Hello,

We sell garden machines online, direct to households. Next spring we want to add a robotic lawn mower for family gardens. It should work by itself inside a buried boundary wire and drive home to charge. We plan on 10,000 a year and need an ex-works cost below 180 euros, without the station.

It should look after 500 m² with slopes up to 12 %. We want a 320 mm cut, adjustable by hand without tools from 30 mm or lower to 45 mm or higher, in steps no coarser than 6 mm. It must mow for 2.5 hours and be full again within 5. It lives outdoors from spring to autumn, in sun and rain, to IP24. It will run into walls and trees, so the nose must stand a push of 100 N.

It has to dock nose first on the station we already sell. This has two sprung contacts 164 mm apart, 75 mm above the ground, for round 9 mm terminals, and gives 29.4 V DC at 1.8 A.

Safety follows IEC 60335-2-107. The cutter must stand still within 2 seconds of a stop command or of the mower being lifted.

Each mower travels alone by parcel, so please stay within 650 x 650 x 300 mm and 12 kg. The packed machine must survive a 0.6 m drop. Returns cost us more than spares, so owners must be able to change blades and wheels at home with ordinary hand tools.

Your factory assembles garden machinery and has the usual suppliers within reach: foundries, sheet metal and welding shops, machining, plastics, rubber, springs, wire and tube work, electronics, painting and catalogue parts.

Kind regards

**Design reasoning**

**What the lawn and the parcel ask**

I plan on a mass of 10 kg. On a 12 % slope the weight pulls back with 10 x 9.81 x 0.12 = 12 N, and grass with an assumed rolling resistance of 0.15 adds 15 N. Against a wall the wheels slip at no more than about the machine's own weight, 98 N, which agrees with the 100 N push. The hardest demands are the two-second stop, the rain and the parcel.

**Three wheels, with the drives above the cutter**

Two driven rear wheels steer by their difference in speed, and one castor carries the nose. Two castors would need a second fork, stem and pair of bushes, and on uneven ground four points can leave a driven wheel light.

The wheels measure 270 mm over the studs, so the axle is 135 mm high. The 42 mm gearmotors then lie above the cutter's shield, which reaches back under the axle. With 200 mm wheels their undersides would come down to 79 mm, 20 mm below the inside of the tub's flat floor, which would need two pockets reaching down to the shield. Wheels of more than 300 mm would break the height limit.

The slope needs 27 N x 0.135 m = 3.6 N m, or 1.8 N m a wheel. Each gearmotor is rated at 4.5 N m and 33 rpm, which gives 0.47 m/s. I choose brushed motors for cost: brushless ones would need a three-phase driver each.

A wheel straight on the gearbox shaft would load it 96 mm in front of the gearbox. Each wheel therefore has its own 12 mm stainless axle in two 6001 bearings, 30 mm apart, and a loose hexagon passes only torque from the gearbox. With the whole weight on one wheel, 36 mm outside the outer bearing, that bearing carries 98 x 66 / 30 = 216 N. Its static rating is about 2.4 kN.

**A cutter that stops in two seconds**

A 105 W brushless motor turns the cutter directly at 5,000 rpm. A rigid steel bar of 320 x 40 x 3 mm weighs 0.3 kg and has an inertia of 2.6 g m². At 0.3 N m of braking it needs 0.0026 x 524 / 0.3 = 4.5 s. A thin nylon disc with three 0.6 mm swinging blades comes to about 1 g m² and 1.7 s. The blades also fold back from stones.

The shield's skirt reaches 7 mm below the blades. Its front is a comb with 8 mm gaps, which let grass in but not a 12 mm test finger. The shield rises and falls with the blades, because a fixed skirt low enough for the lowest cut would flatten tall grass at the highest.

The motor stands in a die-cast aluminium cup. Twelve fins under the cup reach through the shield's eye into the rotor's draught.

**One turn of a knob for the cutting height**

Only the cutter moves. Its cup slides in an acetal drum over the full 56 mm of bore at every setting. The lifting screw stands 48 mm off the axis, so the slide would jam only at a friction above 56 / (2 x 48) = 0.58, far more than acetal on aluminium. Two rails keep the cup from turning.

I choose a range of 25 to 50 mm in six settings. A Tr8 x 8 screw behind 60:16 gears covers it in 300 degrees of the knob, so one scale shows the height. A self-locking Tr8 x 2 would take 3.3 turns. The price of the steep thread is that a spring plunger must hold the setting. Lifting 30 N takes 30 x 8 / 6.28 x 3.75 = 143 N mm at the knob, or 7 N at its rim before friction.

**A dry box between a guard and a loose shell**

Battery, controller and motor drivers sit in a tub of glass-filled PP under an ABS lid, with a 3.5 mm sponge cord between them squeezed by a third. Lip seals, O-rings, bellows, a wiper round the cup and a cap over the castor's stem close the openings for moving parts. A PP deck under the tub forms bumper, rear guard and carrying handle.

The ASA shell stands on four sprung posts. When it is lifted by up to 5 mm, magnets move away from Hall sensors inside the closed lid. A shell screwed down would need another way to sense lifting. The castor drops 6 mm when the nose rises and is sensed in the same way.

The charging terminals stand ahead of the deck and meet a wall first. At an angle one of them takes all 100 N on its shoulder, 100 / 43 mm² = 2.3 MPa in the PP.

**Energy and leads**

The station's 29.4 V fits seven lithium cells in series. Three in parallel give 6.6 Ah and, at 3.6 V a cell, 166 Wh, or 2.6 hours at an expected mean of 65 W. Two in parallel would last 1.7 hours. Four would take 8.8 / 1.8 = 4.9 hours before the charge tapers, and so miss the five.

The red stop bar opens two switches in series and drops the relay that feeds all motors. The cutter driver keeps its own logic supply, so it can still brake. Leads to the cutter are looped for its 25 mm of travel. The shell's lead is looped too and ends in an M12 plug on the lid.

**Making ten thousand a year**

This volume pays for moulds, and the cost aim puts plastic wherever heat, wear and load allow. The body parts are injection moulded with walls of 2.5 to 3.3 mm and draft. The deck's and lid's screws sit in slots, so that these long mouldings can shrink and grow. The axle housings and the drum are moulded, then bored where bearings or the cup need close fits. The cup is cast, then turned outside. Plates, strap, fork and blades are stamped, and axles and sleeves turned. Motors, bearings, seals, screw and nut, battery and most fasteners are bought.

**Assembly, and repairs at home**

The tub comes first. The wheel drives go in through its sides, then follow deck, castor, cutter unit, battery and boards. The lid closes the box, the shell presses onto its four balls, and wheels and blade disc come last.

That order suits spares by post. A blade comes off from below with a 3 mm hexagon key, and its screw goes back with fresh thread lock. A wheel comes off after its cap is pried out and one M8 nut undone. The battery lies under 14 lid screws and is a workshop job.

**Check against the brief**

- Size: 590 x 580 x 270 mm over terminals and studs, within 650 x 650 x 300 mm before packing. A parcel 300 mm high leaves only 15 mm above and below for packing, still to be designed.
- Mass: 10 kg as planned leaves 2 of the 12 kg for packing; the parts' masses must still be summed.
- Cut: met, 320 mm wide, 25 to 50 mm high in steps of 5 (asked: 30 to 45, steps of 6).
- Mowing time: 2.6 hours by calculation, with little reserve for ageing: a loss of 3 % misses the 2.5. The pack needs larger cells, say of 2.5 Ah for 2.9 hours; to be tested.
- Charging: 3.7 hours plus taper, or 4.2 with such cells; to be tested.
- 500 m²: one charge sweeps 0.32 x 0.47 x 9,000 s = 1,350 m², but random paths overlap; to be tested.
- Slope: torque met, 1.8 of 4.5 N m; grip to be tested.
- Two-second stop: 1.7 s calculated from a stop command; to be tested. Missed when the mower is lifted by the rear handle: posts and castor then stay put, and only the tilt sensor reacts, at 20 degrees. By then the handle, 506 mm behind the castor wheel's foot, has risen by about 170 mm. That is too late for a hand or foot under the tail: before release, lifting by the handle must itself trigger the stop, and this must be timed with the tail lifted. Still to be worked out are a sprung grip that yields to a lifting hand but not to grass and knocks, its sensor, and a sealed way into the tub for the lead. The model still lacks this trigger.
- 100 N push: 2.3 MPa under a terminal's shoulder; the walls behind it and the rim are to be tested.
- IP24: to be tested.
- Sun: ASA suits the shell; UV-stabilised grades for deck and wheels must be specified.
- IEC 60335-2-107: missed until lifting by the handle stops the cutter in time; the rest is to be tested.
- Docking: met, terminals 9 mm across, 164 mm apart, 75 mm high.
- Boundary wire and way home: planned with coils on the sensor board and an infrared pair in the nose; to be tested.
- 0.6 m drop: to be tested. An axle yields at about 1.1 kN on its wheel, 11 times the mower's weight, so the packing must carry the deck and leave the wheels free. Stopping within 15 mm takes at least 40 times the weight, 3.9 kN, which the deck must be shown to bear.
- Blades and wheels changed at home: met, with hexagon key, screwdriver and 13 mm socket.
- Cost: not costed; quotes must be set against the 180 euros. Brushed wheel motors, moulded housings and catalogue drives serve it.

Weak spots that stay open: the shell is no bumper, so knocks must be read from motor current or the accelerometer; if soft ones go unread, the nose needs a contact sensor. The wheels have no brake and hold by gear friction and shorted windings; each must hold 0.8 N m on the slope, or get a brake. The cutting height relies on its plunger, whose hold under vibration must be worked out. The clip that stops the cutter at the top overlaps its seat by only about 0.2 mm a side, so the cup's cap needs a narrower hole above the nut.

design.py (build123d, millimetres) builds the pieces and their assembly, and ends with product, the parts list, where each made piece names the folder of its shop programs. Its other words: bodies: what moves as one, the first standing still; joins: how the copies of a body hold; joints: a tree, each at 0 in the pose drawn; holds_by: the pair that keeps a setting, or hand, or load; lifted: off the floor for this move; stops: copies that meet at the end of a range; couples: gears, screws, belts and cables; followers: pushed along until they touch; rolls: how it runs on the floor; springs: their two ends; cables: drawn only; order: each copy with the way it comes from, and how far; show: about six seconds of the product at work; along: threaded on before the wire is fixed; yearly: how many are made in a year; spec: the ratings, loads, sizes and flows of such a product; drives: what moves each axis; unit: two parts of one bought reducer or screw. Part 1 of 4:

FILE: design.py
"""Robotic lawn mower SPM13-320. The nose points to -y, the axle lies along x, the origin is on the ground under it."""
import functools
import math

from build123d import *


WALL, THIN, DRAFT, LEAST_DRAFT = 3, 2.5, 1, 0.55  # large mouldings, covers; degrees
ROOT_R, GATE_POCKET = 0.8, 0.8  # the radius at a rib's root; how far a face is sunk for a gate's vestige
BOSS_D, PILOT, CLEAR = 8, 3.1, 4.4  # for the 3.9 housing screws
SMALL_BOSS_D, SMALL_PILOT, SMALL_CLEAR = 6, 2.3, 3.2  # for the 2.9 screws
M4_CLEAR, BOARD, MAGNET_SEAT, PRESS = 4.5, 1.6, 6.1, 0.07  # PRESS: a bearing's interference in its machined seat

# Wheels
AXLE_Z = 135
WHEEL_X, WHEEL_W, WHEEL_R = 258, 32, 126  # inner face, width, radius under the studs
STUD_H, STUD_FOOT, STUD_ROW, STUDS = 9, 7.5, 8.5, 60
SPOKES, SPOKE_W, RING_R, DISH, WINDOW_FLARE = 5, 50, 106, 3, 16
CAP_D, CAP_SEAT, CAP_BORE, CAP_CATCH = 64, 29, 50, 20
HUB_D, HUB_Z0, HUB_Z1, HUB_HEXAGON, HUB_STAY = 27, -4, 16, 19, 36  # HUB_STAY: degrees of wall from hub to collar at each spoke
TREAD_SEAM, STUD_LAND = (0.8, 0.25), 2  # the parting line's width and height; degrees for which it runs level each side of a stud
PRY_NOTCH = (7, 1.2, 1)  # width, depth in the cap's edge, height under it
BACK_R = WHEEL_R - WALL - 0.15
BACK_FLAT = BACK_R - 0.5  # on the wheel back's edge, from the axis
WHEEL_TURNS = (184, 60)

# Deck
NOSE_Y, RIM_R = -148, 290  # centre and radius of the rim
RIM_Z0, RIM_Z1, CROWN_R, CROWN_Z, LEDGE_Y = 61, 88, 215, 105, -135
LEDGE_EDGE = 2.5
GUARD_X, GUARD_Y = 228, 110
GUARD_BARS, GUARD_BAR_Y, GUARD_BAR_Z = (20, 60, 100), 30, 32
HANDLE_W, HANDLE_Y, HANDLE_HOLE, HANDLE_HOLE_Y = 144, 143, (100, 27), 112.5
PIN_X, PIN_Z, PIN_D, PIN_TIP_Y, PIN_SEAT_Y, PIN_PAD = 82, 75, 9, -447, -414, 3
PIN_THREAD, PIN_ROUND, PIN_NUT, PIN_WASHER, PIN_BOX = 15, 3, 2.5, 1, 18
EYE_X, EYE_D, EYE_Y, EYE_PAD, EYE_HOLE = 5, 7, -432.5, 2, 5

# Shell
SHELL_R, SHELL_X, SHELL_CHEEK, SHELL_CORNER = 287, 225, 108, 12
SHELL_REAR_Y, SHELL_REAR_R = 143, 1200
SHELL_Z, SHELL_DRAFT, SHELL_EDGE, ARCH_R = 92, 1.5, 2, 27
SHELL_HEM = [(-450, 92), (-400, 92.5), (-354, 97), (-290, 106), (-210, 116), (-60, 130), (160, 146)]  # y, z of the lower edge
HEM_NOTCH = (-173, 122, 10)  # y, top, length
ROOF_X = 236
ROOF = [  # y; z in the middle; x, z at the foot and at the ridge of the crease; z at ROOF_X
    (-450, 112, 81, 103, 82, 103, 28),
    (-420, 134, 90, 126, 91.5, 126.5, 55),
    (-385, 156, 99, 148, 107, 151.5, 87),
    (-345, 175, 107, 168, 122, 174, 128),
    (-295, 193, 114, 187, 136, 196, 160),
    (-235, 211, 119, 205, 145, 213, 180),
    (-150, 227, 121, 219, 147, 224, 194),
    (-40, 231, 121, 226, 147, 230, 205),
    (60, 233, 121, 230, 146, 234, 213),
    (160, 234, 121, 233, 145, 239, 215),
]
RECESS_Z, RECESS_R, RECESS_Y, RECESS_FLARE, RECESS_BANK, RECESS_BLEND = 216, 104, -73, 4, 56, 8

# Console
CONSOLE_R, CONSOLE_Y, CONSOLE_FLARE, CONSOLE_LEAN = 94, -78, 6.1, 24
CONSOLE_REAR_Y, CONSOLE_REAR_LEAN = 139, 15
CONSOLE_TOP = [(-190, 227), (-130, 242), (-65, 252), (10, 255.5), (85, 253), (150, 244)]  # y, z along the middle
CONSOLE_CROWN, CONSOLE_EDGE, SEAM_Y, SEAM, NOSE_WALL = 7, 6, -68.8, 1.5, 3.3
BAR_Y, BAR_L, BAR_W, BAR_Z, BAR_BOW = 108, 138, 26, 259, 700
HINGE_Y, HINGE_Z, HINGE_W, HINGE_PIN, HINGE_R, HINGE_T, HINGE_ARM, HATCH_OPEN = -88, 242, 90, 5, 21, 3.5, -86.5, 110
HINGE_LEAN = 15  # the hinge's arm leans forward by this while the hatch is shut
HINGE_FOOT_Z, HINGE_FOOT_Y, HINGE_SCREWS = 237, (-66.5, -48), [(x, -53) for x in (-40, -25, 25, 40)]
HATCH_GATE = (50, CONSOLE_REAR_Y - THIN)  # under the hatch's rear edge
NOSE_SCREWS, SPRUE_Y = [(0, -138), (-50.5, -74.5), (50.5, -74.5)], -104

# Control panel, under the hatch
PANEL_W, PANEL_L, PANEL_Y, PANEL_Z = 156, 126, 63, 240
PANEL_SCREWS = [(x, y) for x in (-64, 64) for y in (14, 66)] + [(-68, 113), (68, 113)]
PANEL_BOARD, PANEL_BOARD_Y, PANEL_BOARD_Z = (78, 112), 62, 228
PANEL_BOARD_HOLES = [(s * x, y) for s in (1, -1) for x, y in [(34, -50), (34, 0), (17, 50)]]
DISPLAY, DISPLAY_Y, PANE = (56, 32, 6), 26, (58, 34, 1)
KEY, KEY_Y, KEY_PITCH, KEY_LOW, KEYPAD_SQUEEZE = 11, 64, 17, 234.4, 0.9
KEYS = [(i * KEY_PITCH, j * KEY_PITCH / 2) for j in (-1, 1) for i in (-1, 0, 1)]
BAR_POST_X, BAR_POST_D, BAR_FOOT, BAR_COLLAR, BAR_TRAVEL, BAR_SLEEVE = 50, 8, 229, 252, 2.5, 12
BAR_SPRING = (14.6, 0.8)  # outside, wire
STOP_X, STOP_BODY, STOP_HIGH, STOP_GAP = 33, 7, 12, 0.3  # two switches, so that either end of the bar trips one
LID_SENSOR, CATCH, BUZZER = (0, 88), (62, 86), (0, 106)
PANEL_PLUG, CONSOLE_LEAD, CONSOLE_CABLE = (-22, 92), (-22, 60), 4.5

# Tub and its lid
TUB_Z, TUB_TOP, TUB_X, TUB_REAR_Y, TUB_CORNER = 96, 190, 168, 97, 28
TUB_NOSE = [(45, -408), (TUB_X, -315)]
FLOOR = TUB_Z + WALL
JOINT_Z, JOINT_TILT = 174, 7  # the joint with the lid: its height over the axle, and its fall to the nose
FLANGE, FLANGE_T, CORD, GROOVE_W, GROOVE_H, GROOVE_OUT, LID_LIP = 6, 4.3, 3.5, 3.8, 2.3, 1, 9
EAR, SLOT_L = 10, 6  # slots let deck and lid shrink and grow on the tub
EARS = [(s * x, y) for s in (1, -1) for x, y in [(70, -401), (146, -344), (TUB_X + EAR, -240), (TUB_X + EAR, -150), (TUB_X + EAR, -60), (TUB_X + EAR, 55), (55, TUB_REAR_Y + EAR)]]
DOME, DOME_Y, DOME_Z = (176, 250), -83, 191
DECK_SCREWS = [(s * x, y) for s in (1, -1) for x, y in [(40, -375), (146, -290), (146, -75), (110, 12), (116, 82)]]
NOSE_GROMMETS = [(-78, -357), (78, -357)]
LID_SOCKET, LID_SOCKET_Z, GROMMET_HOLE, VENT = (-118, -60), 173, 11, (-50, -150)
NOSE_LEADS = [(2, 1.2, 0), (1, -1.2, 0.8), (1, -1.2, -0.8)]  # diameter and place in the grommet
SWITCH_X, SWITCH_Z = 112, 124  # in the rear wall, beside the handle
SWITCH_Y = TUB_REAR_Y - (TUB_TOP - SWITCH_Z) * math.tan(math.radians(DRAFT))

# Wheel drives
DRIVE_PAD, DRIVE_BOLTS = (60, 70, 7), [(x, y) for x in (-19, 19) for y in (-28, 28)]
DRIVE_X, PLATE_T, HOUSING_T, HOUSING_L, BELL_D = 178, 2, 4, 72, 44
GEARBOX_D, GEARBOX_L, MOTOR_L, ENCODER_L, GEARBOX_PCD = 42, 50, 65, 14, 35
MOTOR_PILOT, SHAFT_D, CUTTER_FLAT = 25, 8, 3.5
GEARBOX_SHAFT, GEARBOX_HEXAGON = (12, 18), (10, 13)  # diameter and length; across the flats and length
DOWEL_D, DOWELS = 3, [(0, -30.5), (0, 30.5)]
AXLE_D, AXLE_FLATS, COLLAR_D, COLLAR_L, SOCKET_DEPTH = 12, 9, 22, 20, 16.5
AXLE_HEXAGON = (GEARBOX_HEXAGON[0] + 0.2, 13.5)  # loose, so that only torque passes
DRIVER_BORE = (AXLE_D + 0.1, AXLE_FLATS + 0.08)
BEARING_D, BEARING_W, BEARING_Z, BEARING_FLOAT = 28, 8, (24, 54), 0.4  # 6001, from the housing's foot; the inner one slides in its seat, clear of its shoulder
BEARING_SEATS = (BEARING_D + 0.02, BEARING_D - PRESS)
SLEEVE_D, SEAL_D, SEAL_W = 16, 30, 7
HOUSING_X = DRIVE_X + PLATE_T
AXLE_X = HOUSING_X + BEARING_Z[0] - COLLAR_L
SLEEVE_L = WHEEL_X + HUB_Z0 - (HOUSING_X + BEARING_Z[1] + BEARING_W)
SPACER_L = BEARING_Z[1] - BEARING_Z[0] - BEARING_W
FLATS_Z, THREAD_Z, AXLE_L = (WHEEL_X + z - AXLE_X for z in (HUB_Z0 - 1, HUB_Z1 - 0.5, HUB_Z1 + 12.5))
FACE_RING = (46, 2)

# Cutter, at its highest
CUTTER_Y, CUT_D, CUT_Z, CUT_RANGE = -146, 320, 50, 25
BLADES, BLADE_R, BLADE_W, BLADE_T, BLADE_HOLE, BLADE_BEVEL = 3, 95, 18, 0.6, 6.8, 20
BLADE_LAND, BLADE_CORNER = 0.1, 1
BLADE_TIP = round(math.sqrt((CUT_D / 2) ** 2 - (BLADE_W / 2) ** 2) - BLADE_R, 1)
PIVOT_D, PIVOT_H, PIVOT_HEAD, PIVOT_THREAD, PIVOT_KEY = 6.5, 1, (10.5, 3), 7, (3, 2.4)
INSERT, INSERT_Z = (5, 6), 1  # M4, set from above onto a ledge
DISC_R, DISC_T, DISC_Z, DISC_RISE = 102, 2, CUT_Z + PIVOT_H, 4.5
ROTOR_HUB_Z, ROTOR_HUB_D, ROTOR_FLANGE, ROTOR_SPIGOT, ROTOR_PCD = DISC_Z + DISC_RISE, 22, (46, 6), 16, 34
ROTOR_HUB_H, ROTOR_SET_Z, ROTOR_FLOOR = 17, 13, 4
CUP_Z, CUP_D, CUP_H, CUP_BAND, CUP_NECK, CUP_SEAL = 80, 74, 94, (76, 6), (24, 6), (18, 5)
CAP_SCREW_R, SHIELD_SCREW_R, CUP_SCREWS = 33.5, 32, (45, 135, 222, 318)  # unevenly spaced, so that cap and shield fit one way only
CUP_THREAD, CUP_DRILLED = 8.5, 11
FINS, FIN_T, FIN_H, FIN_R = [90 * k + turn for k in range(4) for turn in (-20, 0, 20)], 2.6, 12, (18, 32)
CUTTER_MOTOR, CUTTER_PCD, SPIGOT_D, SCREW_RING = (57, 60), 38, 8, (4, 1.5)
SKIRT_DROP = 7  # how far the shield reaches below the blades
SHIELD_R, SHIELD_H, SHIELD_EYE = 169, CUP_Z - CUT_Z + SKIRT_DROP, 68
SHIELD_KNEE = 3  # the inside radius where its top turns into the skirt
COMB_GAPS, COMB_PITCH, COMB_GAP, COMB_H = 27, 5, 8, 15  # pitch in degrees
COLLAR_Z, DRUM_Z = CUP_Z + 1, CUP_Z + CUP_H - CUP_BAND[1] - CUT_RANGE
DRUM_BORE, DRUM_D, DRUM_SCREW_R, CAP_EYE = CUP_D + 0.3, 81, 46.5, 30
WIPER_Z, WIPER_H, WIPER_GRIP = 84.5, 3, 0.4  # its lip drags by about 7 N
DRUM_FOOT = WIPER_Z + 0.85 * WIPER_H
RAIL_X, RAIL_T, RAIL_W, RAIL_Z, RAIL_LEAD = 46.5, 3.9, 37.5, CUP_Z + CUP_H + WALL + 2, 1.5  # the drum's two rails, at their roots
RAIL_WEBS, RAIL_PLAY, PRONG = 20, 0.25, 6  # between a rail's webs; on each side in the cap's fork, at the lowest setting; the width of the fork's prongs

# Height adjuster: 30 of height to a turn of the knob, with a click at every 5
MODULE, KNOB_TEETH, PINION_TEETH, GEAR_Z, GEAR_W, GEAR_PLAY = 2, 60, 16, 179, 8, 0.3
SCREW_OFFSET, SCREW_TURN = 48, 29  # from the cutter's axis; turned aside, clear of the battery
ROTOR_TURN = SCREW_TURN - 45  # the hub's set screw faces a gap between the cup's fins
SCREW_D, SCREW_LEAD, SCREW_FLATS, SCREW_Z, JOURNAL_D, JOURNAL_L = 8, 8, 6, 127, 5, 22  # Tr8 x 8
JOURNAL_BORE = JOURNAL_D + 0.1
SCREW_X, SCREW_Y = -SCREW_OFFSET * math.sin(math.radians(SCREW_TURN)), CUTTER_Y + SCREW_OFFSET * math.cos(math.radians(SCREW_TURN))
KNOB_Y = round(SCREW_Y + math.sqrt((MODULE * (KNOB_TEETH + PINION_TEETH) / 2 + GEAR_PLAY) ** 2 - SCREW_X ** 2), 1)
KNOB_RANGE, SETTINGS = 360 * CUT_RANGE / SCREW_LEAD * PINION_TEETH / KNOB_TEETH, 6
SETTING_ANGLES = [90 + KNOB_RANGE * k / (SETTINGS - 1) for k in range(SETTINGS)]
NUT_D, NUT_H, NUT_FLANGE, NUT_SCREW_X, NUT_BOSS = 10.2, 10, (22, 10.5, 3.5), 8, 12
NUT_Z = CUP_Z + CUP_H + WALL - NUT_BOSS  # the top of its flange
FOOT_CLIP, TOP_CLIP = (4, 9, 0.7), (5, 11, 0.7)  # DIN 6799: groove, outside, thickness
FOOT_GROOVE, TOP_GROOVE = -JOURNAL_L - 0.4 - FOOT_CLIP[2], CUP_Z + CUP_H + WALL - SCREW_Z  # from the screw's shoulder
KNOB_RING, KNOB_RING_SEAT = (11.5, 2), 15.3
RING_LEAD, SEAT_LEAD, SPINDLE_LEAD = 18, 1.1, 2  # the O-ring's lead-ins, ISO 3601-2: degrees; lengths at the seat's mouth and at the spindle's end
SPINDLE_D, SPINDLE_FLATS, SPINDLE_TOP, BUSH_TOP, KNOB_D, KNOB_TOP = 12, 9, 236, 208, 40, 246
BUSH_FOOT, GLAND_Z = SPINDLE_D + 8.4, BUSH_TOP - SEAT_LEAD - 2.7  # the knob's bearing: across at its foot; the floor of the O-ring's seat
DETENT_R, DETENT_D, DETENT_L, DETENT_BALL, DETENT_STROKE, DIMPLE = 18, 6, 7, 5, 1.5, 0.5
DETENT_PRESS = 0.6  # how far a dimple keeps the ball pushed in: more than the knob's end play and tilt
DETENT_Z = GEAR_Z + GEAR_W - DIMPLE + DETENT_STROKE - DETENT_PRESS  # the mouth of its sleeve

# Shell posts
POSTS = [(112, -244, 149.5), (-112, -244, 149.5), (130, 58, 174), (-130, 58, 174)]
WELL_D, WELL_H, POST_SCREW_X, LIFT, POST_RING, GUTTER_L = 19, 22, 19, 5, (19, 1.5), 110
PLUNGER_D, STUD_D, COIL_Z, COIL_L, BALL_Z, BALL_D, SOCKET_D, SOCKET_H = 10, 9.8, 9, 18, 37, 10, 15.6, 13
BALL_TOP = BALL_Z + BALL_D / 2 - GATE_POCKET
COIL, COIL_PITCH, COIL_TURNS, STUD_L, COIL_GRIP = (12.2, 1.6), 1.8, 9, 5, 0.06  # outside, wire; how far the studs' grooves open the coil
BELLOWS_SEAT, WELL_CORNER, PLUNGER_FLAT = 16, 1, WELL_D / 2 - 0.3 - GATE_POCKET  # the radius round the well's floor; the flat on the plunger's foot, from the axis
BELLOWS_WALL, BELLOWS_FOLD, BELLOWS_GRIP, BELLOWS_LIP = 1.3, 3.7, 0.55, (1.2, 0.8)  # the grip is a cuff's stretch a side; the lip's width and thickness
LIFT_SPRING = (15.6, 1)  # outside, wire
POST_BOARD, POST_BOARD_Z = (48, 34), -29

# Castor
CASTOR_Y, TRAIL, CASTOR_D, CASTOR_W = -384, 21, 66, 22
FORK_T, FORK_IN, FORK_W, FORK_Z, FORK_EYE, FORK_BEND = 2, 26, 28, 76, 9, 2
TOWER_Z, TOWER_D, CASTOR_DROP = (COLLAR_Z, 106), 16, 6  # the stem drops by this when the nose is lifted
TOWER_PAD, TOWER_PAD_R, TOWER_BLEND = 1.5, (14, 28), 7  # the floor is thicker by this round the tower, and runs out between these radii; the radius under it
BUSH_D, BUSH_L, BUSH_FLANGE = 10, 10, (15, 1)  # ISO 3547
STEM_D, STEM_COLLAR, STEM_CLIP, STEM_THREAD = 8, (12, COLLAR_Z - BUSH_FLANGE[1] - FORK_Z), (7, 14, 0.9), 10
STEM_GROOVE = TOWER_Z[1] + BUSH_FLANGE[1] + CASTOR_DROP - FORK_Z
STEM_TOP = STEM_GROOVE + 6
FORK_HOLES, CASTOR_SLEEVE = (6.2, 5.3), (5.2, 8)

# Battery and boards
BATTERY, BATTERY_Y = (135, 58, 72), -57
STRAP_T, STRAP_W, STRAP_FOOT_Z, STRAP_HOLE_X, PAD_T = 1, 22, 112, 80, 3
STRAP_X, STRAP_END, STRAP_HOLE, PAD_L = BATTERY[0] / 2 + 3, STRAP_HOLE_X + 7, 4.8, BATTERY[0] - 15
STRAP_TOP = FLOOR + BATTERY[2] + 2  # its underside, which squeezes the foam pad
BOARD_Z = 107
MAIN_BOARD, MAIN_AT = (200, 64), (0, 58)
MAIN_HOLES = [(x, y) for x in (-95, 0, 95) for y in (-27, 27)]
DRIVER_BOARD, DRIVER_AT = (76, 100), (112, -165)
DRIVER_HOLES = [(x, y) for x in (-33, 33) for y in (-45, 45)]
SENSOR_BOARD, SENSOR_AT, SENSOR_TONGUE = (230, 32), (0, -318), (16, 39.5)  # the tongue reaches to the castor's stem
SENSOR_HOLES = [(x, 0) for x in (-109, -28, 28, 109)]
BOARD_SCREWS = [(at[0] + x, at[1] + y) for at, holes in ((MAIN_AT, MAIN_HOLES), (DRIVER_AT, DRIVER_HOLES), (SENSOR_AT, SENSOR_HOLES)) for x, y in holes]
MAIN_PLUGS = {  # the sockets' places on their boards
    "battery": (90, 10), "cutter": (88, -14), "charge": (-10, 26), "pack": (-37, 26), "left motor": (40, -27), "right motor": (20, -27), "left encoder": (-12, -26), "right encoder": (-26, -26),
    "thermistor": (-38, -26), "driver": (-49, -26), "sensors": (-76, -26), "console": (-86, -10), "left post": (52, 26), "right post": (-91, 6),
}
DRIVER_PLUGS = {"power": (22, 42), "phases": (-29, 4), "halls": (-29, -22), "signal": (30, -28)}
SENSOR_PLUGS = {"pins": (44, -8), "charge": (58, 8), "link": (-56, 8), "emitter": (14, -10), "receiver": (-14, -10), "left post": (78, 9), "right post": (-78, 9)}
POST_PLUG = (0, -10.5)


def tan(degrees):
    return math.tan(math.radians(degrees))


def polar(r, degrees):
    return (r * math.cos(math.radians(degrees)), r * math.sin(math.radians(degrees)))


def circle_of(r, count, start=0):
    return [polar(r, start + 360 * k / count) for k in range(count)]


def turned(*profile):
    """A solid of revolution about z, through (r, z)."""
    with BuildPart() as p:
        with BuildSketch(Plane.XZ):
            Polygon(*profile, align=None)
        revolve(axis=Axis.Z)
    return p.part


def peg(d, z0, z1, draft=DRAFT):
    """A round boss or core pin, d across at z0, that narrows toward z1."""
    return turned((0, z0), (d / 2, z0), (d / 2 - abs(z1 - z0) * tan(draft), z1), (0, z1))


def rod(d, z0, z1):
    return peg(d, z0, z1, 0)


def bore(d, z0, z1, lead=0.5):
    """A hole from z0 to z1 with a lead-in at z0."""
    return turned((0, z0), (d / 2 + lead, z0), (d / 2, z0 + math.copysign(lead, z1 - z0)), (d / 2, z1), (0, z1))


def pilot(d, z0, z1):
    """A cored hole for a thread-forming screw that enters at z0."""
    r = d / 2 + 0.05
    return turned((0, z0), (r + 0.3, z0), (r, z0 + math.copysign(0.3, z1 - z0)), (r - abs(z1 - z0) * tan(LEAST_DRAFT), z1), (0, z1))


def rolled_blank(d, pitch):
    """The radius of the shank on which a thread is rolled."""
    return round((d - 0.65 * pitch) / 2, 2)


def ring(inside, outside, z0, z1):
    return turned((inside / 2, z0), (outside / 2, z0), (outside / 2, z1), (inside / 2, z1))


def prism(outline, z0, z1, draft=DRAFT):
    """A drafted body that has this outline at z0 and narrows toward z1."""
    with BuildPart() as p:
        extrude(Pos(0, 0, z0) * outline, amount=abs(z1 - z0), dir=(0, 0, 1), taper=draft)
        if z1 < z0:
            mirror(about=Plane.XY.offset(z0), mode=Mode.REPLACE)
    return p.part


def oblong(w, l, r=0):
    with BuildSketch() as s:
        RectangleRounded(w, l, r) if r else Rectangle(w, l)
    return s.sketch


def pad(w, l, r, z0, z1, draft=DRAFT):
    """A block with round corners, w by l at z0, that narrows toward z1."""
    return prism(oblong(w, l, r), z0, z1, draft)


def rib(t, *outline, draft=0.5):
    """A rib in the plane y = 0 with this outline (x, z); it is t thick at the first point's height, its root."""
    xs, root = [x for x, _ in outline], outline[0][1]
    tip = max((z for _, z in outline), key=lambda z: abs(z - root))
    with BuildPart() as p:
        with BuildSketch(Plane.XZ.offset(-t)):
            Polygon(*outline, align=None)
        extrude(amount=2 * t, dir=(0, -1, 0))
        with Locations(((min(xs) + max(xs)) / 2, 0)):
            add(pad(max(xs) - min(xs) + 10, t, 0, root, tip, draft), mode=Mode.INTERSECT)
    return p.part


def flatted(d, across, z0, z1, both=True):
    """A round of d with two flats that lie across apart, or with one that lies across from the axis, on +x."""
    with BuildPart() as p:
        with BuildSketch(Plane.XY.offset(z0)):
            Circle(d / 2)
            with Locations((0 if both else across - d, 0)):
                Rectangle(across if both else 2 * d, 2 * d, mode=Mode.INTERSECT)
        extrude(amount=z1 - z0)
    return p.part


def tapered_flats(d, across, z0, z1):
    return peg(d, z0, z1, LEAST_DRAFT) & pad(across, 2 * d, 0, z0, z1, LEAST_DRAFT)


def slots(places, datum, z0, z1):
    """Slots for housing screws, which all point at the datum."""
    with BuildPart() as p:
        with BuildSketch(Plane.XY.offset(z0)):
            with Locations(*[Location((x, y), math.degrees(math.atan2(y - datum[1], x - datum[0]))) for x, y in places]):
                SlotOverall(SLOT_L, CLEAR)
        extrude(amount=z1 - z0)
    return p.part


def on_level(builder, *heights):
    """The edges that the last feature left at these heights."""
    return builder.edges(Select.LAST).filter_by(lambda e: any(all(abs(at.Z - z) < 0.001 for at in (e @ 0, e @ 0.5, e @ 1)) for z in heights))


def hexagon(across):
    with BuildSketch() as s:
        RegularPolygon(across / 2, 6, major_radius=False)
    return s.sketch


def under(line):
    """All that lies under a curve through (y, z), seen from the side."""
    with BuildPart() as p:
        with BuildSketch(Plane.YZ.offset(-400)):
            with BuildLine():
                top = Spline(*line) if len(line) > 2 else Line(*line)
                Polyline(top @ 1, (line[-1][0], -50), (line[0][0], -50), top @ 0)
            make_face()
        extrude(amount=800)
    return p.part


def between(rows, y):
    """The row at y, on curves that pass through the given rows and never overshoot them."""
    rates = [[(v - u) / (b[0] - a[0]) for u, v in zip(a, b)] for a, b in zip(rows, rows[1:])]
    slopes = [rates[0], *([2 * p * q / (p + q) if p * q > 0 else 0 for p, q in zip(a, b)] for a, b in zip(rates, rates[1:])), rates[-1]]
    k = max(sum(r[0] < y for r in rows[:-1]) - 1, 0)
    h = rows[k + 1][0] - rows[k][0]
    t = (y - rows[k][0]) / h
    return [(1 + 2 * t) * (1 - t) ** 2 * a + t * (1 - t) ** 2 * h * p + t * t * (3 - 2 * t) * b + t * t * (t - 1) * h * q
            for a, b, p, q in zip(rows[k], rows[k + 1], slopes[k], slopes[k + 1])]


# ---------------------------------------------------------------- shell

def roof(wall):
    """All that lies under the shell's top: middle panel, two creases and two shoulders."""
    sections = []
    for k in range(15):
        y = ROOF[0][0] + (ROOF[-1][0] - ROOF[0][0]) * (k / 14) ** 1.25
        (_, middle, foot_x, foot, ridge_x, ridge, edge), ahead = between(ROOF, y), between(ROOF, y + 1)
        top_drop, edge_drop = wall * math.hypot(1, ahead[1] - middle), wall * math.hypot(1, ahead[6] - edge, 0.45)
        middle, foot, ridge, edge = middle - top_drop, foot - top_drop * 1.04, ridge - top_drop * 1.04, edge - edge_drop
        with BuildSketch(Plane.XZ.offset(-y)) as section:
            with BuildLine():
                ThreePointArc((-foot_x, foot), (0, middle), (foot_x, foot))
                for side in (1, -1):
                    Line((side * foot_x, foot), (side * ridge_x, ridge))
                    ThreePointArc((side * ridge_x, ridge), (side * (ridge_x + ROOF_X) / 2, (ridge + edge) / 2 + (ridge - edge) / 14), (side * ROOF_X, edge))
                Polyline((ROOF_X, edge), (ROOF_X, 0), (-ROOF_X, 0), (-ROOF_X, edge))
            make_face()
            if wall == WALL:  # the inside corners under the creases
                fillet([section.vertices().sort_by_distance((side * ridge_x, ridge, 0))[0] for side in (1, -1)], WALL)
        sections.append(section.sketch)
    with BuildPart() as p:
        loft(sections)
    return p.part


def shell_plan(inset):
    """A round nose, two cheeks, straight sides and a bowed tail."""
    r, x, tail = SHELL_R - inset, SHELL_X - inset, SHELL_REAR_R - inset
    front, rear = NOSE_Y - math.sqrt(r * r - x * x), SHELL_REAR_Y - SHELL_REAR_R + math.sqrt(tail * tail - x * x)
    with BuildSketch() as s:
        with BuildLine():
            ThreePointArc((-x, front), (0, NOSE_Y - r), (x, front))
            Line((x, front), (x, rear))
            ThreePointArc((x, rear), (0, SHELL_REAR_Y - inset), (-x, rear))
            Line((-x, rear), (-x, front))
        make_face()
        fillet(s.vertices().sort_by(Axis.Y)[:2], SHELL_CHEEK - inset)
        fillet(s.vertices().sort_by(Axis.Y)[-2:], SHELL_CORNER - inset)
    return s.sketch


def horseshoe(r, y, flare, end):
    """A round nose about (0, y) whose sides run back to end, spreading by flare."""
    x0, y0 = polar(r, -flare)
    x1 = x0 + (end - y - y0) * tan(flare)
    with BuildSketch() as s:
        with BuildLine():
            ThreePointArc((-x0, y + y0), (0, y - r), (x0, y + y0))
            Polyline((x0, y + y0), (x1, end), (-x1, end), (-x0, y + y0))
        make_face()
    return s.sketch


def recess(wall):
    """The hollow in which the console stands; it is open to the rear, where the rain runs off."""
    r = RECESS_R + 30 * tan(RECESS_BANK) + wall / math.cos(math.radians(RECESS_BANK))
    with BuildPart() as p:
        add(prism(horseshoe(r, RECESS_Y, RECESS_FLARE, 240), RECESS_Z + 30, RECESS_Z - wall, RECESS_BANK))
        fillet(p.faces().sort_by(Axis.Z)[0].edges().sort_by(Axis.Y)[:-1], RECESS_BLEND + wall)
    return p.part


def band_top(builder):
    """The edges in which the shell's upright band ends above."""
    band = [e for face in builder.faces() if abs(face.normal_at().Z) < 0.1 for e in face.edges()]
    return [e for e in band if band.count(e) == 1 and e.center().Z > SHELL_Z]


@functools.cache
def shell_body(wall):
    """The shell as a solid, or the room within that wall."""
    with BuildPart() as p:
        add(prism(shell_plan(wall - 12 * tan(SHELL_DRAFT)), SHELL_Z - 12 - wall, 260, SHELL_DRAFT))
        add(roof(wall), mode=Mode.INTERSECT)
        if wall < SHELL_EDGE / 2:
            fillet(band_top(p), SHELL_EDGE - wall)
        add(recess(wall), mode=Mode.SUBTRACT)
        if wall == WALL:  # the inside corners, round the recess's nose and along the band
            fillet([e for e in p.edges(Select.LAST) if all(v.Y < 0 and v.Z > RECESS_Z for v in e.vertices())], WALL / 2)
            fillet(band_top(p), WALL / 2)
    return p.part


def shell_hem():
    """What lies under the shell's lower edge, with an arch for each axle housing and a notch over each ledge."""
    with BuildPart() as p:
        add(under(SHELL_HEM))
        with BuildSketch(Plane.YZ.offset(-400)):
            with BuildLine():
                x, z = polar(ARCH_R, 10)
                arch = ThreePointArc((-x, AXLE_Z + z), (0, AXLE_Z + ARCH_R), (x, AXLE_Z + z))
                Polyline(arch @ 1, (x + 30 * tan(10), AXLE_Z + z - 30), (-x - 30 * tan(10), AXLE_Z + z - 30), arch @ 0)
            make_face()
            with Locations(HEM_NOTCH[:2]):
                Trapezoid(HEM_NOTCH[2] + 4, 12, 80, align=(Align.CENTER, Align.MAX))
        extrude(amount=800)
    return p.part


@functools.cache
def make_shell():
    rest = HINGE_Z - HINGE_PIN / 2 - 0.15
    with BuildPart() as p:
        add(shell_body(0))
        add(shell_body(WALL), mode=Mode.SUBTRACT)
        add(shell_hem(), mode=Mode.SUBTRACT)
        for x, y, z in POSTS:  # tubes for the rubber sockets
            low, high, r = z + BALL_Z - SOCKET_H / 2, z + BALL_Z + SOCKET_H / 2, SOCKET_D / 2
            tube = Pos(x, y) * turned((r + 0.5, low), (r + 1.8, low), (r + 2.4, low + 35), (r - 1.7, low + 35), (r - 1.3, high), (r, high), (r, low + 0.5))
            add(tube & shell_body(WALL / 2))
        with Locations((0, KNOB_Y)):  # a collar round the height knob
            add(peg(KNOB_D + 14, RECESS_Z - 1, RECESS_Z + 5))
            fillet(on_level(p, RECESS_Z), ROOT_R)
            add(peg(KNOB_D + 10, RECESS_Z - WALL - 1, RECESS_Z + 6), mode=Mode.SUBTRACT)
        with Locations((0, PANEL_Y)):  # a lip that locates the panel and keeps water from under it
            w, l = PANEL_W - 2 * THIN - 1, PANEL_L - 2 * THIN - 1
            add(pad(w, l, 5, RECESS_Z - 1, RECESS_Z + 3) - pad(w - 3.4, l - 3.4, 3.3, RECESS_Z + 4, RECESS_Z - 2))
        with Locations(*[(s * (HINGE_W / 2 + 3), HINGE_Y) for s in (1, -1)]):  # posts under the hinge's pins
            add(Rot(0, 0, 90) * rib(2.8, (-26, RECESS_Z - 1), (6, RECESS_Z - 1), (5.7, rest), (-6, rest)))
        with Locations((0, KNOB_Y + KNOB_D / 2 + 7)):  # the knob's index mark
            add(pad(1.5, 8, 0, RECESS_Z - 1, RECESS_Z + 5) - Pos(0, -KNOB_D / 2 - 7) * rod(KNOB_D + 11, RECESS_Z - 2, RECESS_Z + 6))
        add(Pos(0, SPRUE_Y) * peg(5.5, RECESS_Z - 1, rest))  # the cropped sprue, hidden under the console's nose
        with Locations((HATCH_GATE[0], HATCH_GATE[1] + 4)):  # a pocket for the vestige of the hatch's gate, which drains to the rear
            add(pad(12, 12, 2, RECESS_Z, RECESS_Z - GATE_POCKET, 30), mode=Mode.SUBTRACT)
        with Locations(*NOSE_SCREWS, *PANEL_SCREWS, BUZZER):
            add(rod(CLEAR, RECESS_Z - WALL - 1, RECESS_Z + 1), mode=Mode.SUBTRACT)
        with Locations(CONSOLE_LEAD):
            add(rod(GROMMET_HOLE, RECESS_Z - WALL - 1, RECESS_Z + 1), mode=Mode.SUBTRACT)
    return p.part


# ---------------------------------------------------------------- console

def console_roof(wall):
    sections = []
    for y, z in CONSOLE_TOP:
        edge = z - wall - CONSOLE_CROWN
        with BuildSketch(Plane.XZ.offset(-y)) as section:
            with BuildLine():
                ThreePointArc((-130, edge), (0, z - wall), (130, edge))
                Polyline((130, edge), (130, 180), (-130, 180), (-130, edge))
            make_face()
        sections.append(section.sketch)
    with BuildPart() as p:
        loft(sections)
    return p.part


@functools.cache
def console_body(wall):
    """The console as a solid, or the room within that wall."""
    inset = wall / math.cos(math.radians(CONSOLE_LEAN)) - wall * tan(CONSOLE_LEAN)
    with BuildPart() as p:
        add(prism(horseshoe(CONSOLE_R - inset, CONSOLE_Y, CONSOLE_FLARE, 200), RECESS_Z - wall, 262, CONSOLE_LEAN))
        tail = Plane((0, CONSOLE_REAR_Y, RECESS_Z), z_dir=(0, *polar(1, CONSOLE_REAR_LEAN)))
        split(bisect_by=tail.offset(-wall), keep=Keep.BOTTOM)
        fillet([e for e in p.edges() if e.center().Y > 100 and 225 < e.center().Z < 255], 16 - wall)
        add(console_roof(wall), mode=Mode.INTERSECT)
        fillet(p.faces().sort_by(SortBy.AREA)[-2].edges(), CONSOLE_EDGE - wall)
    return p.part


def console_skin(side, wall):
    """The console's wall ahead of the seam (-1) or behind it (1)."""
    with BuildPart() as p:
        add(console_body(0))
        add(console_body(wall), mode=Mode.SUBTRACT)
        split(bisect_by=Plane((0, SEAM_Y + side * SEAM / 2, 250), z_dir=(0, side, -tan(0.6))), keep=Keep.TOP)
    return p.part


def hanging(shape):
    """A boss or rib, ended within the console's wall."""
    return shape & console_body(THIN / 2)


def make_console_nose():
    """Its wall is thicker than the hatch's, since it is the open hatch's stop."""
    with BuildPart() as p:
        add(console_skin(-1, NOSE_WALL))
        for at in NOSE_SCREWS:
            add(hanging(Pos(*at) * peg(BOSS_D + 0.6, 252, RECESS_Z, 0.6)))
        for x, y in NOSE_SCREWS[1:]:  # gussets that lead the open hatch's thrust into the screws
            at = Location((x, y), (0, 0, 0 if x > 0 else 180))
            add([hanging(at * rib(1.8, (2, 252), (26, 252), (26, 241), (2, 226))), hanging(Pos(0.95 * x, y) * Rot(0, 0, -90) * rib(1.8, (2, 252), (9, 252), (9, 241), (2, 234)))])
        for at in NOSE_SCREWS:
            add(Pos(*at) * pilot(PILOT, RECESS_Z, 250) & console_body(NOSE_WALL), mode=Mode.SUBTRACT)
        for side in (1, -1):  # forks over the hinge's pins
            at = Pos(side * (HINGE_W / 2 + 3), HINGE_Y)
            low = HINGE_Z - HINGE_PIN / 2 - 0.15
            add(hanging(at * (pad(2.4, 12, 0, 252, low) - pad(6, HINGE_PIN + 0.5, 0, low - 1, HINGE_Z + HINGE_PIN / 2 + 0.15))))
    return p.part


def hatch_openings():
    bar = Pos(0, BAR_Y) * pad(BAR_L + 2, BAR_W + 2, 12.5, PANEL_Z, BAR_Z + 2, 1.5)
    notch = Pos(0, CONSOLE_REAR_Y) * pad(50, 16, 0, RECESS_Z - 1, RECESS_Z + 9, 15)  # for a finger
    return [bar, notch]


def make_hatch():
    with BuildPart() as p:
        add(console_skin(1, THIN))
        add(hatch_openings(), mode=Mode.SUBTRACT)
        toe, half = HINGE_FOOT_Y[0] + 1, HINGE_W / 2 - 1  # ribs bear on the hinge's foot, and take a push on the open hatch
        add(hanging(Pos(0, toe) * rib(2, (-half, 256), (half, 256), (half, HINGE_FOOT_Z), (-half, HINGE_FOOT_Z))))
        stiffener = Rot(0, 0, 90) * rib(1.8, (toe, 256), (82, 256), (82, 251), (-42, HINGE_FOOT_Z), (toe, HINGE_FOOT_Z))
        for at in HINGE_SCREWS:
            add([hanging(Pos(*at) * peg(SMALL_BOSS_D + 0.8, 260, HINGE_FOOT_Z)), hanging(Pos(at[0], 0) * stiffener)])
            add(Pos(*at) * pilot(SMALL_PILOT, HINGE_FOOT_Z, HINGE_FOOT_Z + 12), mode=Mode.SUBTRACT)
        for at in (LID_SENSOR, CATCH):  # cups for the magnets
            add(hanging(Pos(*at) * peg(9.6, 260, PANEL_Z + 0.3)))
            add(Pos(*at) * bore(MAGNET_SEAT, PANEL_Z + 0.3, PANEL_Z + 3.3, 0.3), mode=Mode.SUBTRACT)
            add(Pos(*at) * peg(5, PANEL_Z + 3, 260) & console_body(THIN), mode=Mode.SUBTRACT)
    return p.part


def make_hatch_hinge():
    """A swan neck about its own axis x, so that the hatch swings clear of the console's nose. It is drawn as it leaves the mould, with its arm upright."""
    foot, inner, outer, shut = HINGE_FOOT_Z - HINGE_Z, HINGE_R, HINGE_R + HINGE_T, Rot(HINGE_LEAN, 0, 0)
    seen = lambda y: (shut * Pos(0, y - HINGE_Y, foot - WALL / 2)).position.Y  # a place on the foot, seen along the draw
    face, bend = HINGE_PIN / 2 + 0.05, 1.5  # the arm's inner face, from the axis; the inside radius at each end of the neck
    elbow, ankle = Vector(*polar(inner, HINGE_ARM + math.degrees(math.asin(face / inner)))), Vector(*polar(outer, HINGE_LEAN + math.degrees(math.asin((foot - WALL) / outer))))
    with BuildPart() as p:
        with BuildSketch(Plane.YZ.offset(-HINGE_W / 2)) as s:
            Circle(outer)
            Circle(inner, mode=Mode.SUBTRACT)
            with Locations(Rot(0, 0, HINGE_LEAN)):
                Polygon((0, foot), (-20, -40), (50, -40), (50, foot), align=None, mode=Mode.INTERSECT)
                with Locations((inner, foot)):
                    Rectangle(25, WALL, align=(Align.MIN, Align.MAX))
            with Locations(Rot(0, 0, HINGE_ARM) * Pos(0, face - HINGE_T)):
                Rectangle(40, 20, align=(Align.MIN, Align.MAX), mode=Mode.SUBTRACT)
                Rectangle(inner + 1, HINGE_T, align=Align.MIN)
            Circle(HINGE_PIN / 2)
            corner = lambda at: s.vertices().sort_by_distance(at)[0]
            fillet([corner(elbow), corner(ankle), corner((face - HINGE_T, -HINGE_PIN / 2, 0))], bend)
            fillet(s.vertices().sort_by(Axis.Y)[0], bend + HINGE_T)
        extrude(amount=HINGE_W)
        with Locations((0, seen(HINGE_FOOT_Y[1]) - 50)):
            add(pad(HINGE_W, 100, 2, 7, -30, 0.6), mode=Mode.INTERSECT)
        Cylinder(HINGE_PIN / 2, HINGE_W + 10, rotation=(0, 90, 0))
        with Locations((0, seen(KNOB_Y))):
            add(peg(KNOB_D + 4, -6, 7, 0.6), mode=Mode.SUBTRACT)
        with Locations(*[(x, seen(y)) for x, y in HINGE_SCREWS]):
            add(pad(SMALL_CLEAR, SMALL_CLEAR + 0.7, 1.55, -6, 6, 0), mode=Mode.SUBTRACT)
    return p.part


def bar_body(wall):
    with BuildPart() as p:
        add(pad(BAR_L - 2 * wall, BAR_W - 2 * wall, 11.5 - wall, PANEL_Z + BAR_TRAVEL - BAR_Z - wall, 1, 1.5))
        with Locations((0, 0, -BAR_BOW)):
            Cylinder(BAR_BOW - wall, 60, rotation=(90, 0, 0), mode=Mode.INTERSECT)
        fillet(p.faces().sort_by(Axis.Z)[-1].edges(), 4.5 - wall)
    return p.part


def make_stop_bar():
    """Its top is at z = 0."""
    foot, collar = BAR_FOOT - BAR_Z, BAR_COLLAR - BAR_Z
    with BuildPart() as p:
        add(bar_body(0))
        add(bar_body(2), mode=Mode.SUBTRACT)
        with Locations((BAR_POST_X, 0), (-BAR_POST_X, 0)):  # guide posts and spring seats
            add(turned((0, -3), (BAR_POST_D / 2, -3), (BAR_POST_D / 2 - 0.25, foot + 0.5), (BAR_POST_D / 2 - 0.75, foot), (0, foot)))
            with PolarLocations(0, 2):
                add(Rot(0, 0, 90) * rib(1.6, (3, -3), (7.7, -3), (7.6, collar), (3, collar)))
                add(rib(1.6, (3, -3.2), (7.7, -3.2), (7.6, collar), (3, collar)))
            add(pilot(PILOT, foot, foot + 26), mode=Mode.SUBTRACT)
        with Locations((STOP_X, 0), (-STOP_X, 0)):  # they press the stop switches
            add(peg(4.5, -1.8, PANEL_BOARD_Z + BOARD + STOP_HIGH + STOP_GAP - BAR_Z))
    return p.part


def make_panel():
    under_top, board_top = PANEL_Z - THIN, PANEL_BOARD_Z + BOARD
    with BuildPart() as p:
        with Locations((0, PANEL_Y)):
            add(pad(PANEL_W, PANEL_L, 8, RECESS_Z, PANEL_Z, 2))
            fillet(p.faces().sort_by(Axis.Z)[-1].edges(), 1.5 * THIN)
            add(pad(PANEL_W - 2 * THIN, PANEL_L - 2 * THIN, 5.5, RECESS_Z, under_top, 2), mode=Mode.SUBTRACT)
            fillet(on_level(p, under_top), THIN / 2)
        with Locations(*PANEL_SCREWS):
            add(peg(BOSS_D, under_top, RECESS_Z))
            add(pilot(PILOT, RECESS_Z, under_top), mode=Mode.SUBTRACT)
        with Locations(*[(x, PANEL_BOARD_Y + y) for x, y in PANEL_BOARD_HOLES]):
            add(peg(SMALL_BOSS_D, under_top, board_top))
            add(pilot(SMALL_PILOT, board_top, under_top + 1), mode=Mode.SUBTRACT)
        with Locations((BAR_POST_X, BAR_Y), (-BAR_POST_X, BAR_Y)):
            add([peg(BAR_SLEEVE, under_top, BAR_FOOT), peg(BAR_SLEEVE, PANEL_Z, BAR_COLLAR - BAR_TRAVEL - 1)])
            add(turned((0, BAR_FOOT), (BAR_POST_D / 2 - 0.05, BAR_FOOT), (BAR_POST_D / 2 + 0.3, BAR_COLLAR - BAR_TRAVEL - 1), (0, BAR_COLLAR - BAR_TRAVEL - 1)), mode=Mode.SUBTRACT)
        with Locations((STOP_X, BAR_Y), (-STOP_X, BAR_Y)):  # collars keep the rain from the switches
            add(peg(9, PANEL_Z, PANEL_Z + 2.5))
            add(peg(5.8, PANEL_Z + 2.5, under_top), mode=Mode.SUBTRACT)
        with Locations((0, DISPLAY_Y)):
            add(pad(PANE[0] + 0.4, PANE[1] + 0.4, 2, PANEL_Z, PANEL_Z - PANE[2]), mode=Mode.SUBTRACT)
            add(pad(PANE[0] - 6, PANE[1] - 6, 1, PANEL_Z, under_top), mode=Mode.SUBTRACT)
        with Locations(*[(x, KEY_Y + y) for x, y in KEYS]):
            add(pad(KEY + 0.8, KEY + 0.8, 2.4, under_top, PANEL_Z), mode=Mode.SUBTRACT)
        with Locations(CATCH):
            add(peg(10, under_top, PANEL_Z - 5))
            add(bore(MAGNET_SEAT, PANEL_Z, PANEL_Z - 3, 0.3), mode=Mode.SUBTRACT)
    return p.part


def make_keypad():
    """A silicone mat that seals the key holes; board and panel squeeze its skirt by a tenth. Its top face is at z = 0."""
    with BuildPart() as p:
        w, l, foot = 3 * KEY_PITCH + 4, 2 * KEY_PITCH + 4, PANEL_BOARD_Z + BOARD + THIN - PANEL_Z - KEYPAD_SQUEEZE
        add(pad(w, l, 3, foot, 0))
        add(pad(w - 3, l - 3, 1.5, foot, -1.2), mode=Mode.SUBTRACT)
        with Locations(*KEYS):
            add(pad(KEY, KEY, 2, 0, THIN + 1.5, 2))
            add(peg(4, -1.2, KEY_LOW - PANEL_Z + THIN, 2))
    return p.part


def make_pane():
    with BuildPart() as p:
        extrude(oblong(*PANE[:2], 2), amount=PANE[2])
    return p.part


# ---------------------------------------------------------------- deck

def tub_plan(outset):
    (x0, y0), (x1, y1) = TUB_NOSE
    with BuildSketch() as s:
        Polygon((x0, y0), (x1, y1), (TUB_X, TUB_REAR_Y), (-TUB_X, TUB_REAR_Y), (-x1, y1), (-x0, y0), align=None)
        fillet(s.vertices(), TUB_CORNER)
        if outset:
            offset(amount=outset)
    return s.sketch


def handle(wall):
    with BuildPart() as p:
        with Locations((0, HANDLE_Y - 40)):
            add(pad(HANDLE_W - 2 * wall, 80 - 2 * wall, 22 - wall, RIM_Z0 - wall, TUB_Z - wall, 2))
        fillet(p.faces().sort_by(Axis.Z)[-1].edges(), 5 - wall)
    return p.part

@functools.cache
def deck_body(wall):
    """The deck as a solid, or the room within that wall: a shallow dome, a bed for the tub, a guard behind the cutter and a handle at the tail."""
    low, top, edge = RIM_Z0 - wall, CROWN_Z - wall, (RIM_R - wall - 0.7, RIM_Z1 - wall * 0.8)
    with BuildPart() as p:
        with BuildSketch(Plane.YZ) as s:
            with BuildLine():
                Polyline((NOSE_Y + CROWN_R, top), (NOSE_Y, top), (NOSE_Y, low), (NOSE_Y + RIM_R - wall, low), (NOSE_Y + edge[0], edge[1]))
                TangentArc((NOSE_Y + CROWN_R, top), (NOSE_Y + edge[0], edge[1]), tangent=(1, 0))
            make_face()
            fillet(s.vertices().sort_by(Axis.X)[-2], 3 - wall * 0.6)
        revolve(axis=Axis((0, NOSE_Y, 0), (0, 0, 1)))
        split(bisect_by=Plane((0, LEDGE_Y - wall, RIM_Z0), z_dir=(0, 1, tan(2))), keep=Keep.BOTTOM)
        if wall < WALL / 2:
            fillet([e for e in p.faces().sort_by(Axis.Y)[-1].edges() if e.center().Z > RIM_Z0 + 1], LEDGE_EDGE - wall)
        with Locations((0, GUARD_Y - 160)):
            add(pad(2 * (GUARD_X - wall), 320 - 2 * wall, 60 - wall, low, TUB_Z - wall, 2))
        add(handle(wall))
        with Locations((0, HANDLE_HOLE_Y)):
            add(pad(HANDLE_HOLE[0] + 2 * wall, HANDLE_HOLE[1] + 2 * wall, 10 + wall, TUB_Z + 1, low - 1, 2), mode=Mode.SUBTRACT)
        add(prism(tub_plan(2 + wall), CROWN_Z + 3, TUB_Z - wall, 5), mode=Mode.SUBTRACT)
    return p.part


def forward(x, y, z):
    """A place whose z points to the nose."""
    return Location((x, y, z), (90, 0, 0))


@functools.cache
def make_deck():
    with BuildPart() as p:
        add(deck_body(0))
        add(deck_body(WALL), mode=Mode.SUBTRACT)
        stiffener = rib(2.2, (200, CROWN_Z), (RIM_R, CROWN_Z), (RIM_R, RIM_Z0 + 4), (RIM_R - 14, RIM_Z0 + 4), (203, 88))
        for angle in (32, 50, 68, 84):
            for side in (1, -1):
                add(Pos(0, NOSE_Y) * Rot(0, 0, side * angle - 90) * stiffener & deck_body(WALL / 2))
        add(Pos(0, EYE_Y - 4.8) * pad(4 * EYE_X - 1, 10, 0, 98, PIN_Z - 4.5, 0.5) & deck_body(WALL / 2))
        back = HANDLE_HOLE_Y - HANDLE_HOLE[1] / 2 - 1
        bar = rib(WALL, (GUARD_BAR_Y, TUB_Z - 1), (back, TUB_Z - 1), (back - 0.5, RIM_Z0), (back - 18, GUARD_BAR_Z), (GUARD_BAR_Y + 16, GUARD_BAR_Z))
        with Locations(*[Location((side * x, 0), 90) for x in GUARD_BARS for side in (1, -1)]):  # bars keep a foot or hand from the cutter
            add(bar)
        for side in (1, -1):  # each charging pin lies in the rim and in a wall behind it; holes for the infrared pair
            box = Pos(0, PIN_PAD - 1.8) * pad(PIN_BOX, 4, 0, 98, PIN_Z - 6, 0.5) + [Pos(s * (PIN_BOX / 2 - 1.2), -7) * pad(2.4, 16, 0, 98, PIN_Z - 6, 0.5) for s in (1, -1)]
            add(Pos(side * PIN_X, PIN_SEAT_Y) * box & deck_body(WALL / 2))
            with Locations(forward(side * PIN_X, PIN_SEAT_Y, PIN_Z)):
                add([rod(PIN_D + 0.1, 0, 20), rod(5.1, -8, 0)], mode=Mode.SUBTRACT)
            with Locations(forward(side * EYE_X, EYE_Y, PIN_Z)):
                add([rod(EYE_D, EYE_PAD, 10), rod(EYE_HOLE, -3, EYE_PAD)], mode=Mode.SUBTRACT)
        bed = (TUB_Z - WALL - 1, TUB_Z + 1)
        add(slots(DECK_SCREWS, (0, CUTTER_Y), *bed), mode=Mode.SUBTRACT)
        with Locations(*NOSE_GROMMETS):
            add(rod(GROMMET_HOLE + 8, *bed), mode=Mode.SUBTRACT)
        with Locations((0, CASTOR_Y)):
            add(rod(TOWER_D + 16, *bed), mode=Mode.SUBTRACT)
        with Locations((0, CUTTER_Y)):
            add(rod(2 * DRUM_SCREW_R + BOSS_D + 1, *bed), mode=Mode.SUBTRACT)
    return p.part


def make_charging_pin():
    """Its shoulder is at z = 0, the M5 thread below."""
    length, r = PIN_SEAT_Y - PIN_TIP_Y, PIN_D / 2
    with BuildPart() as p:
        add(turned((0, -PIN_THREAD), (1.9, -PIN_THREAD), (2.5, 0.6 - PIN_THREAD), (2.5, -2), (1.9, -2), (1.9, 0), (r, 0), (r, length), (0, length)))
        fillet(p.edges().filter_by(GeomType.CIRCLE).sort_by(Axis.Z)[-1], PIN_ROUND)
    return p.part


# ---------------------------------------------------------------- wheels

def window(outset):
    """The opening between two spokes, about +x."""
    half, r = 180 / SPOKES, RING_R + outset
    apex = (SPOKE_W / 2 - outset) / math.sin(math.radians(half))
    x, y = polar(r, half - math.degrees(math.asin((SPOKE_W / 2 - outset) / r)))
    with BuildSketch() as s:
        with BuildLine():
            Polyline((x, y), (apex, 0), (x, -y))
            ThreePointArc((x, -y), (r, 0), (x, y))
        make_face()
        fillet(s.vertices(), 2 + outset)
    return s.sketch


def stud_places():
    """Angle and row of each stud: they run in a zigzag over three rows."""
    return [(360 * k / STUDS, WHEEL_W / 2 + STUD_ROW * (-1, 0, 1, 0)[k % 4]) for k in range(STUDS)]


def wheel_face(drop):
    """From the ring to the cap's seat: the spokes are dished and rise again to the hub."""
    return [(RING_R + 1, WHEEL_W - drop), (RING_R - 7, WHEEL_W - DISH - drop), (CAP_D / 2 + 6, WHEEL_W - 1 - drop)]


def under_face(drop):
    """The room in the wheel, up to so far under its outer face."""
    r, cap = WHEEL_R - WALL / 2, CAP_D / 2 + 1.2
    return turned((0, -1), (r, -1), (r, WHEEL_W - drop), *wheel_face(drop), (cap, WHEEL_W - 1 - drop), (cap - 1, CAP_SEAT - drop), (0, CAP_SEAT - drop))


@functools.cache
def make_wheel():
    """Its inner face is at z = 0."""
    side, inside, cap = WHEEL_R - WHEEL_W / 2 * tan(0.6), WHEEL_R - WALL, CAP_D / 2 + 0.6
    with BuildPart() as p:
        add(turned((inside, 0), (side - 0.6, 0), (side, 0.6), (WHEEL_R, WHEEL_W / 2), (side, WHEEL_W - 1), (side - 1, WHEEL_W), *wheel_face(0),
                   (cap, WHEEL_W - 1), (cap, CAP_SEAT), (CAP_BORE / 2 + 0.8, CAP_SEAT), (CAP_BORE / 2 + 0.1, CAP_SEAT - 1), (CAP_BORE / 2, CAP_CATCH),
                   (CAP_BORE / 2 + 2, CAP_CATCH), (CAP_BORE / 2 + 2.2, CAP_SEAT - THIN), (cap + 2, CAP_SEAT - THIN), *wheel_face(THIN)[::-1], (inside - 0.4, WHEEL_W - THIN)))
        add(peg(HUB_D, HUB_Z1, HUB_Z0 + THIN))
        web = rib(2.2, (12, WHEEL_W), (inside + 1, WHEEL_W), (inside + 1, THIN), (12, THIN))
        step = turned((0, HUB_Z1 - 1), (CAP_BORE / 2 - 0.1, HUB_Z1 - 1), (CAP_BORE / 2, CAP_CATCH), (CAP_BORE / 2 + 1.5, CAP_CATCH + 1), (CAP_BORE / 2 + 1.5, WHEEL_W), (0, WHEEL_W))
        with PolarLocations(0, SPOKES, 180 / SPOKES):  # a web down each spoke
            add((web & under_face(1)) - step)
            add(hub_stay())
        add(turned((10, HUB_Z1 - WALL), (CAP_BORE / 2 - 0.6, HUB_Z1 - WALL), (CAP_BORE / 2 - 0.5, HUB_Z1 - 0.5), (10, HUB_Z1 - 0.5)))  # the hub's floor
        with PolarLocations(0, SPOKES):
            add(prism(window(0), WHEEL_W, WHEEL_W - DISH - THIN - 1), mode=Mode.SUBTRACT)
        add(prism(hexagon(HUB_HEXAGON), HUB_Z0 + THIN, HUB_Z1), mode=Mode.SUBTRACT)
        with Locations(*[Rot(0, 0, angle) * Pos(0, 0, z) * Rot(0, 90, 0) for angle, z in stud_places()]):
            add(stud())
        add([tread_seam(a, b) for a, b in zip(stud_places(), stud_places()[1:] + [(360, stud_places()[0][1])])])
    return p.part


def hub_stay():
    """The collar's wall, led down to the hub's floor between two of the cap's tongues: it carries the drive's torque in shear."""
    r, low = CAP_BORE / 2, HUB_Z1 - WALL
    with BuildPart() as p:
        add(turned((r - 2, low), (r + 1.85, low), (r + 2, CAP_CATCH), (r + 1, CAP_CATCH + 1), (r, CAP_CATCH), (r - 0.1, HUB_Z1 - 0.5), (r - 2, HUB_Z1 - 0.5)))
        with Locations((r, 0)):
            add(pad(16, 2 * r * math.sin(math.radians(HUB_STAY / 2)), 0, CAP_CATCH + 1, low), mode=Mode.INTERSECT)
    return p.part


def tread_seam(start, end):
    """The fine ridge from one stud to the next, where the mould parts."""
    (wide, high), sections = TREAD_SEAM, []
    for (angle, z), way in ((start, 1), (end, -1)):
        at = angle + way * STUD_LAND
        with BuildSketch(Plane((*polar(WHEEL_R - abs(z - WHEEL_W / 2) * tan(0.6), at), z), x_dir=polar(1, at), z_dir=polar(1, at - 90))) as s:
            Polygon((high, 0), (-high, 2 * wide), (-high, -2 * wide), align=None)
        sections.append(s.sketch)
    with BuildPart() as p:
        loft(sections, ruled=True)
    return p.part


def stud():
    """A frustum along z, a little wider in the middle of its flanks, where the mould parts."""
    def section(half):
        with BuildSketch() as s:
            Polygon((half, half - 0.1), (0, half), (-half, half - 0.1), (-half, 0.1 - half), (0, -half), (half, 0.1 - half), align=None)
        return s.sketch
    tip = WHEEL_R + STUD_H
    with BuildPart() as p:
        loft([Pos(0, 0, WHEEL_R - 1) * section(STUD_FOOT / 2), Pos(0, 0, tip) * section(STUD_FOOT / 3)], ruled=True)
        with BuildSketch(Plane.XZ.offset(-5)):
            Polygon((-5, tip + 1), (-5, tip - 0.15), (0, tip - 0.03), (5, tip - 0.15), (5, tip + 1), align=None)
        extrude(amount=10, dir=(0, -1, 0), mode=Mode.SUBTRACT)
    return p.part


def flared_window(wall):
    """A window, or the outside of its wall: it widens toward the inner side, where ring and spokes are slimmer."""
    with BuildPart() as p:
        loft([Pos(0, 0, z) * window(wall + (WHEEL_W - THIN - z) * tan(WINDOW_FLARE)) for z in (0, WHEEL_W)], ruled=True)
    return p.part


def make_wheel_back():
    """Welded into the wheel, it forms the flanks and the inner side of the hollow spokes."""
    with BuildPart() as p:
        add(ring(HUB_D - 0.2, 2 * BACK_R, 0, THIN))
        split(bisect_by=Plane.YZ.offset(-BACK_FLAT), keep=Keep.TOP)  # keeps the gate's vestige off the rim
        with PolarLocations(0, SPOKES):
            add(flared_window(THIN) & under_face(THIN))
            add(flared_window(0), mode=Mode.SUBTRACT)
    return p.part


def make_wheel_driver():
    """Takes the axle's flats and the nut's clamp, and turns the wheel by a tapered hexagon."""
    with BuildPart() as p:
        add([peg(HUB_D - 1, HUB_Z0, HUB_Z0 + THIN), prism(hexagon(HUB_HEXAGON), HUB_Z0 + THIN, HUB_Z1)])
        with PolarLocations(HUB_HEXAGON / 2 + 3, 6, 30):  # at each flat, a pocket for the vestige of the wheel's gate
            add(pad(6, 5.4, 0, HUB_Z0 + THIN, HUB_Z0 + THIN - GATE_POCKET, 10), mode=Mode.SUBTRACT)
        add(flatted(*DRIVER_BORE, HUB_Z0, HUB_Z1), mode=Mode.SUBTRACT)
    return p.part


def cap_tongue():
    """The outside of a tongue, from its root to its tip."""
    r, catch = CAP_BORE / 2 - 0.1, CAP_CATCH - CAP_SEAT - 0.1
    return [(r, 0), (r - 0.1, catch), (r + 0.6, catch - 0.7), (r - 0.5, catch - 2.9)]


def make_hub_cap():
    """Its seat is at z = 0; five barbed tongues snap behind the wheel's collar, between its webs."""
    (r, _), *_, (_, tip) = cap_tongue()
    top = WHEEL_W - CAP_SEAT
    with BuildPart() as p:
        add(turned((r - 1.5, 0), *cap_tongue(), (r - 1.35, tip)))
        with BuildSketch(Plane.XY.offset(tip)):
            with PolarLocations(0, SPOKES, 180 / SPOKES):
                Polygon(polar(10, -22), polar(35, -22), polar(35, 22), polar(10, 22), align=None)
        extrude(amount=-tip, taper=DRAFT, mode=Mode.SUBTRACT)
        with BuildSketch(Plane.XZ) as s:
            with BuildLine():
                Polyline((0, top), (0, top - 2), (r - 2, 0), (CAP_D / 2, 0), (CAP_D / 2, 2))
                TangentArc((0, top), (CAP_D / 2, 2), tangent=(1, 0))
            make_face()
            fillet(s.vertices().sort_by(Axis.X)[-2:].sort_by(Axis.Y)[-1], 1)
        revolve(axis=Axis.Z)
        with Locations((-CAP_D / 2, 0)):  # a screwdriver gets under the edge here
            add([pad(2 * PRY_NOTCH[1], PRY_NOTCH[0], 0, top, 0), pad(8, PRY_NOTCH[0], 0, 0, PRY_NOTCH[2], 0)], mode=Mode.SUBTRACT)
    return p.part
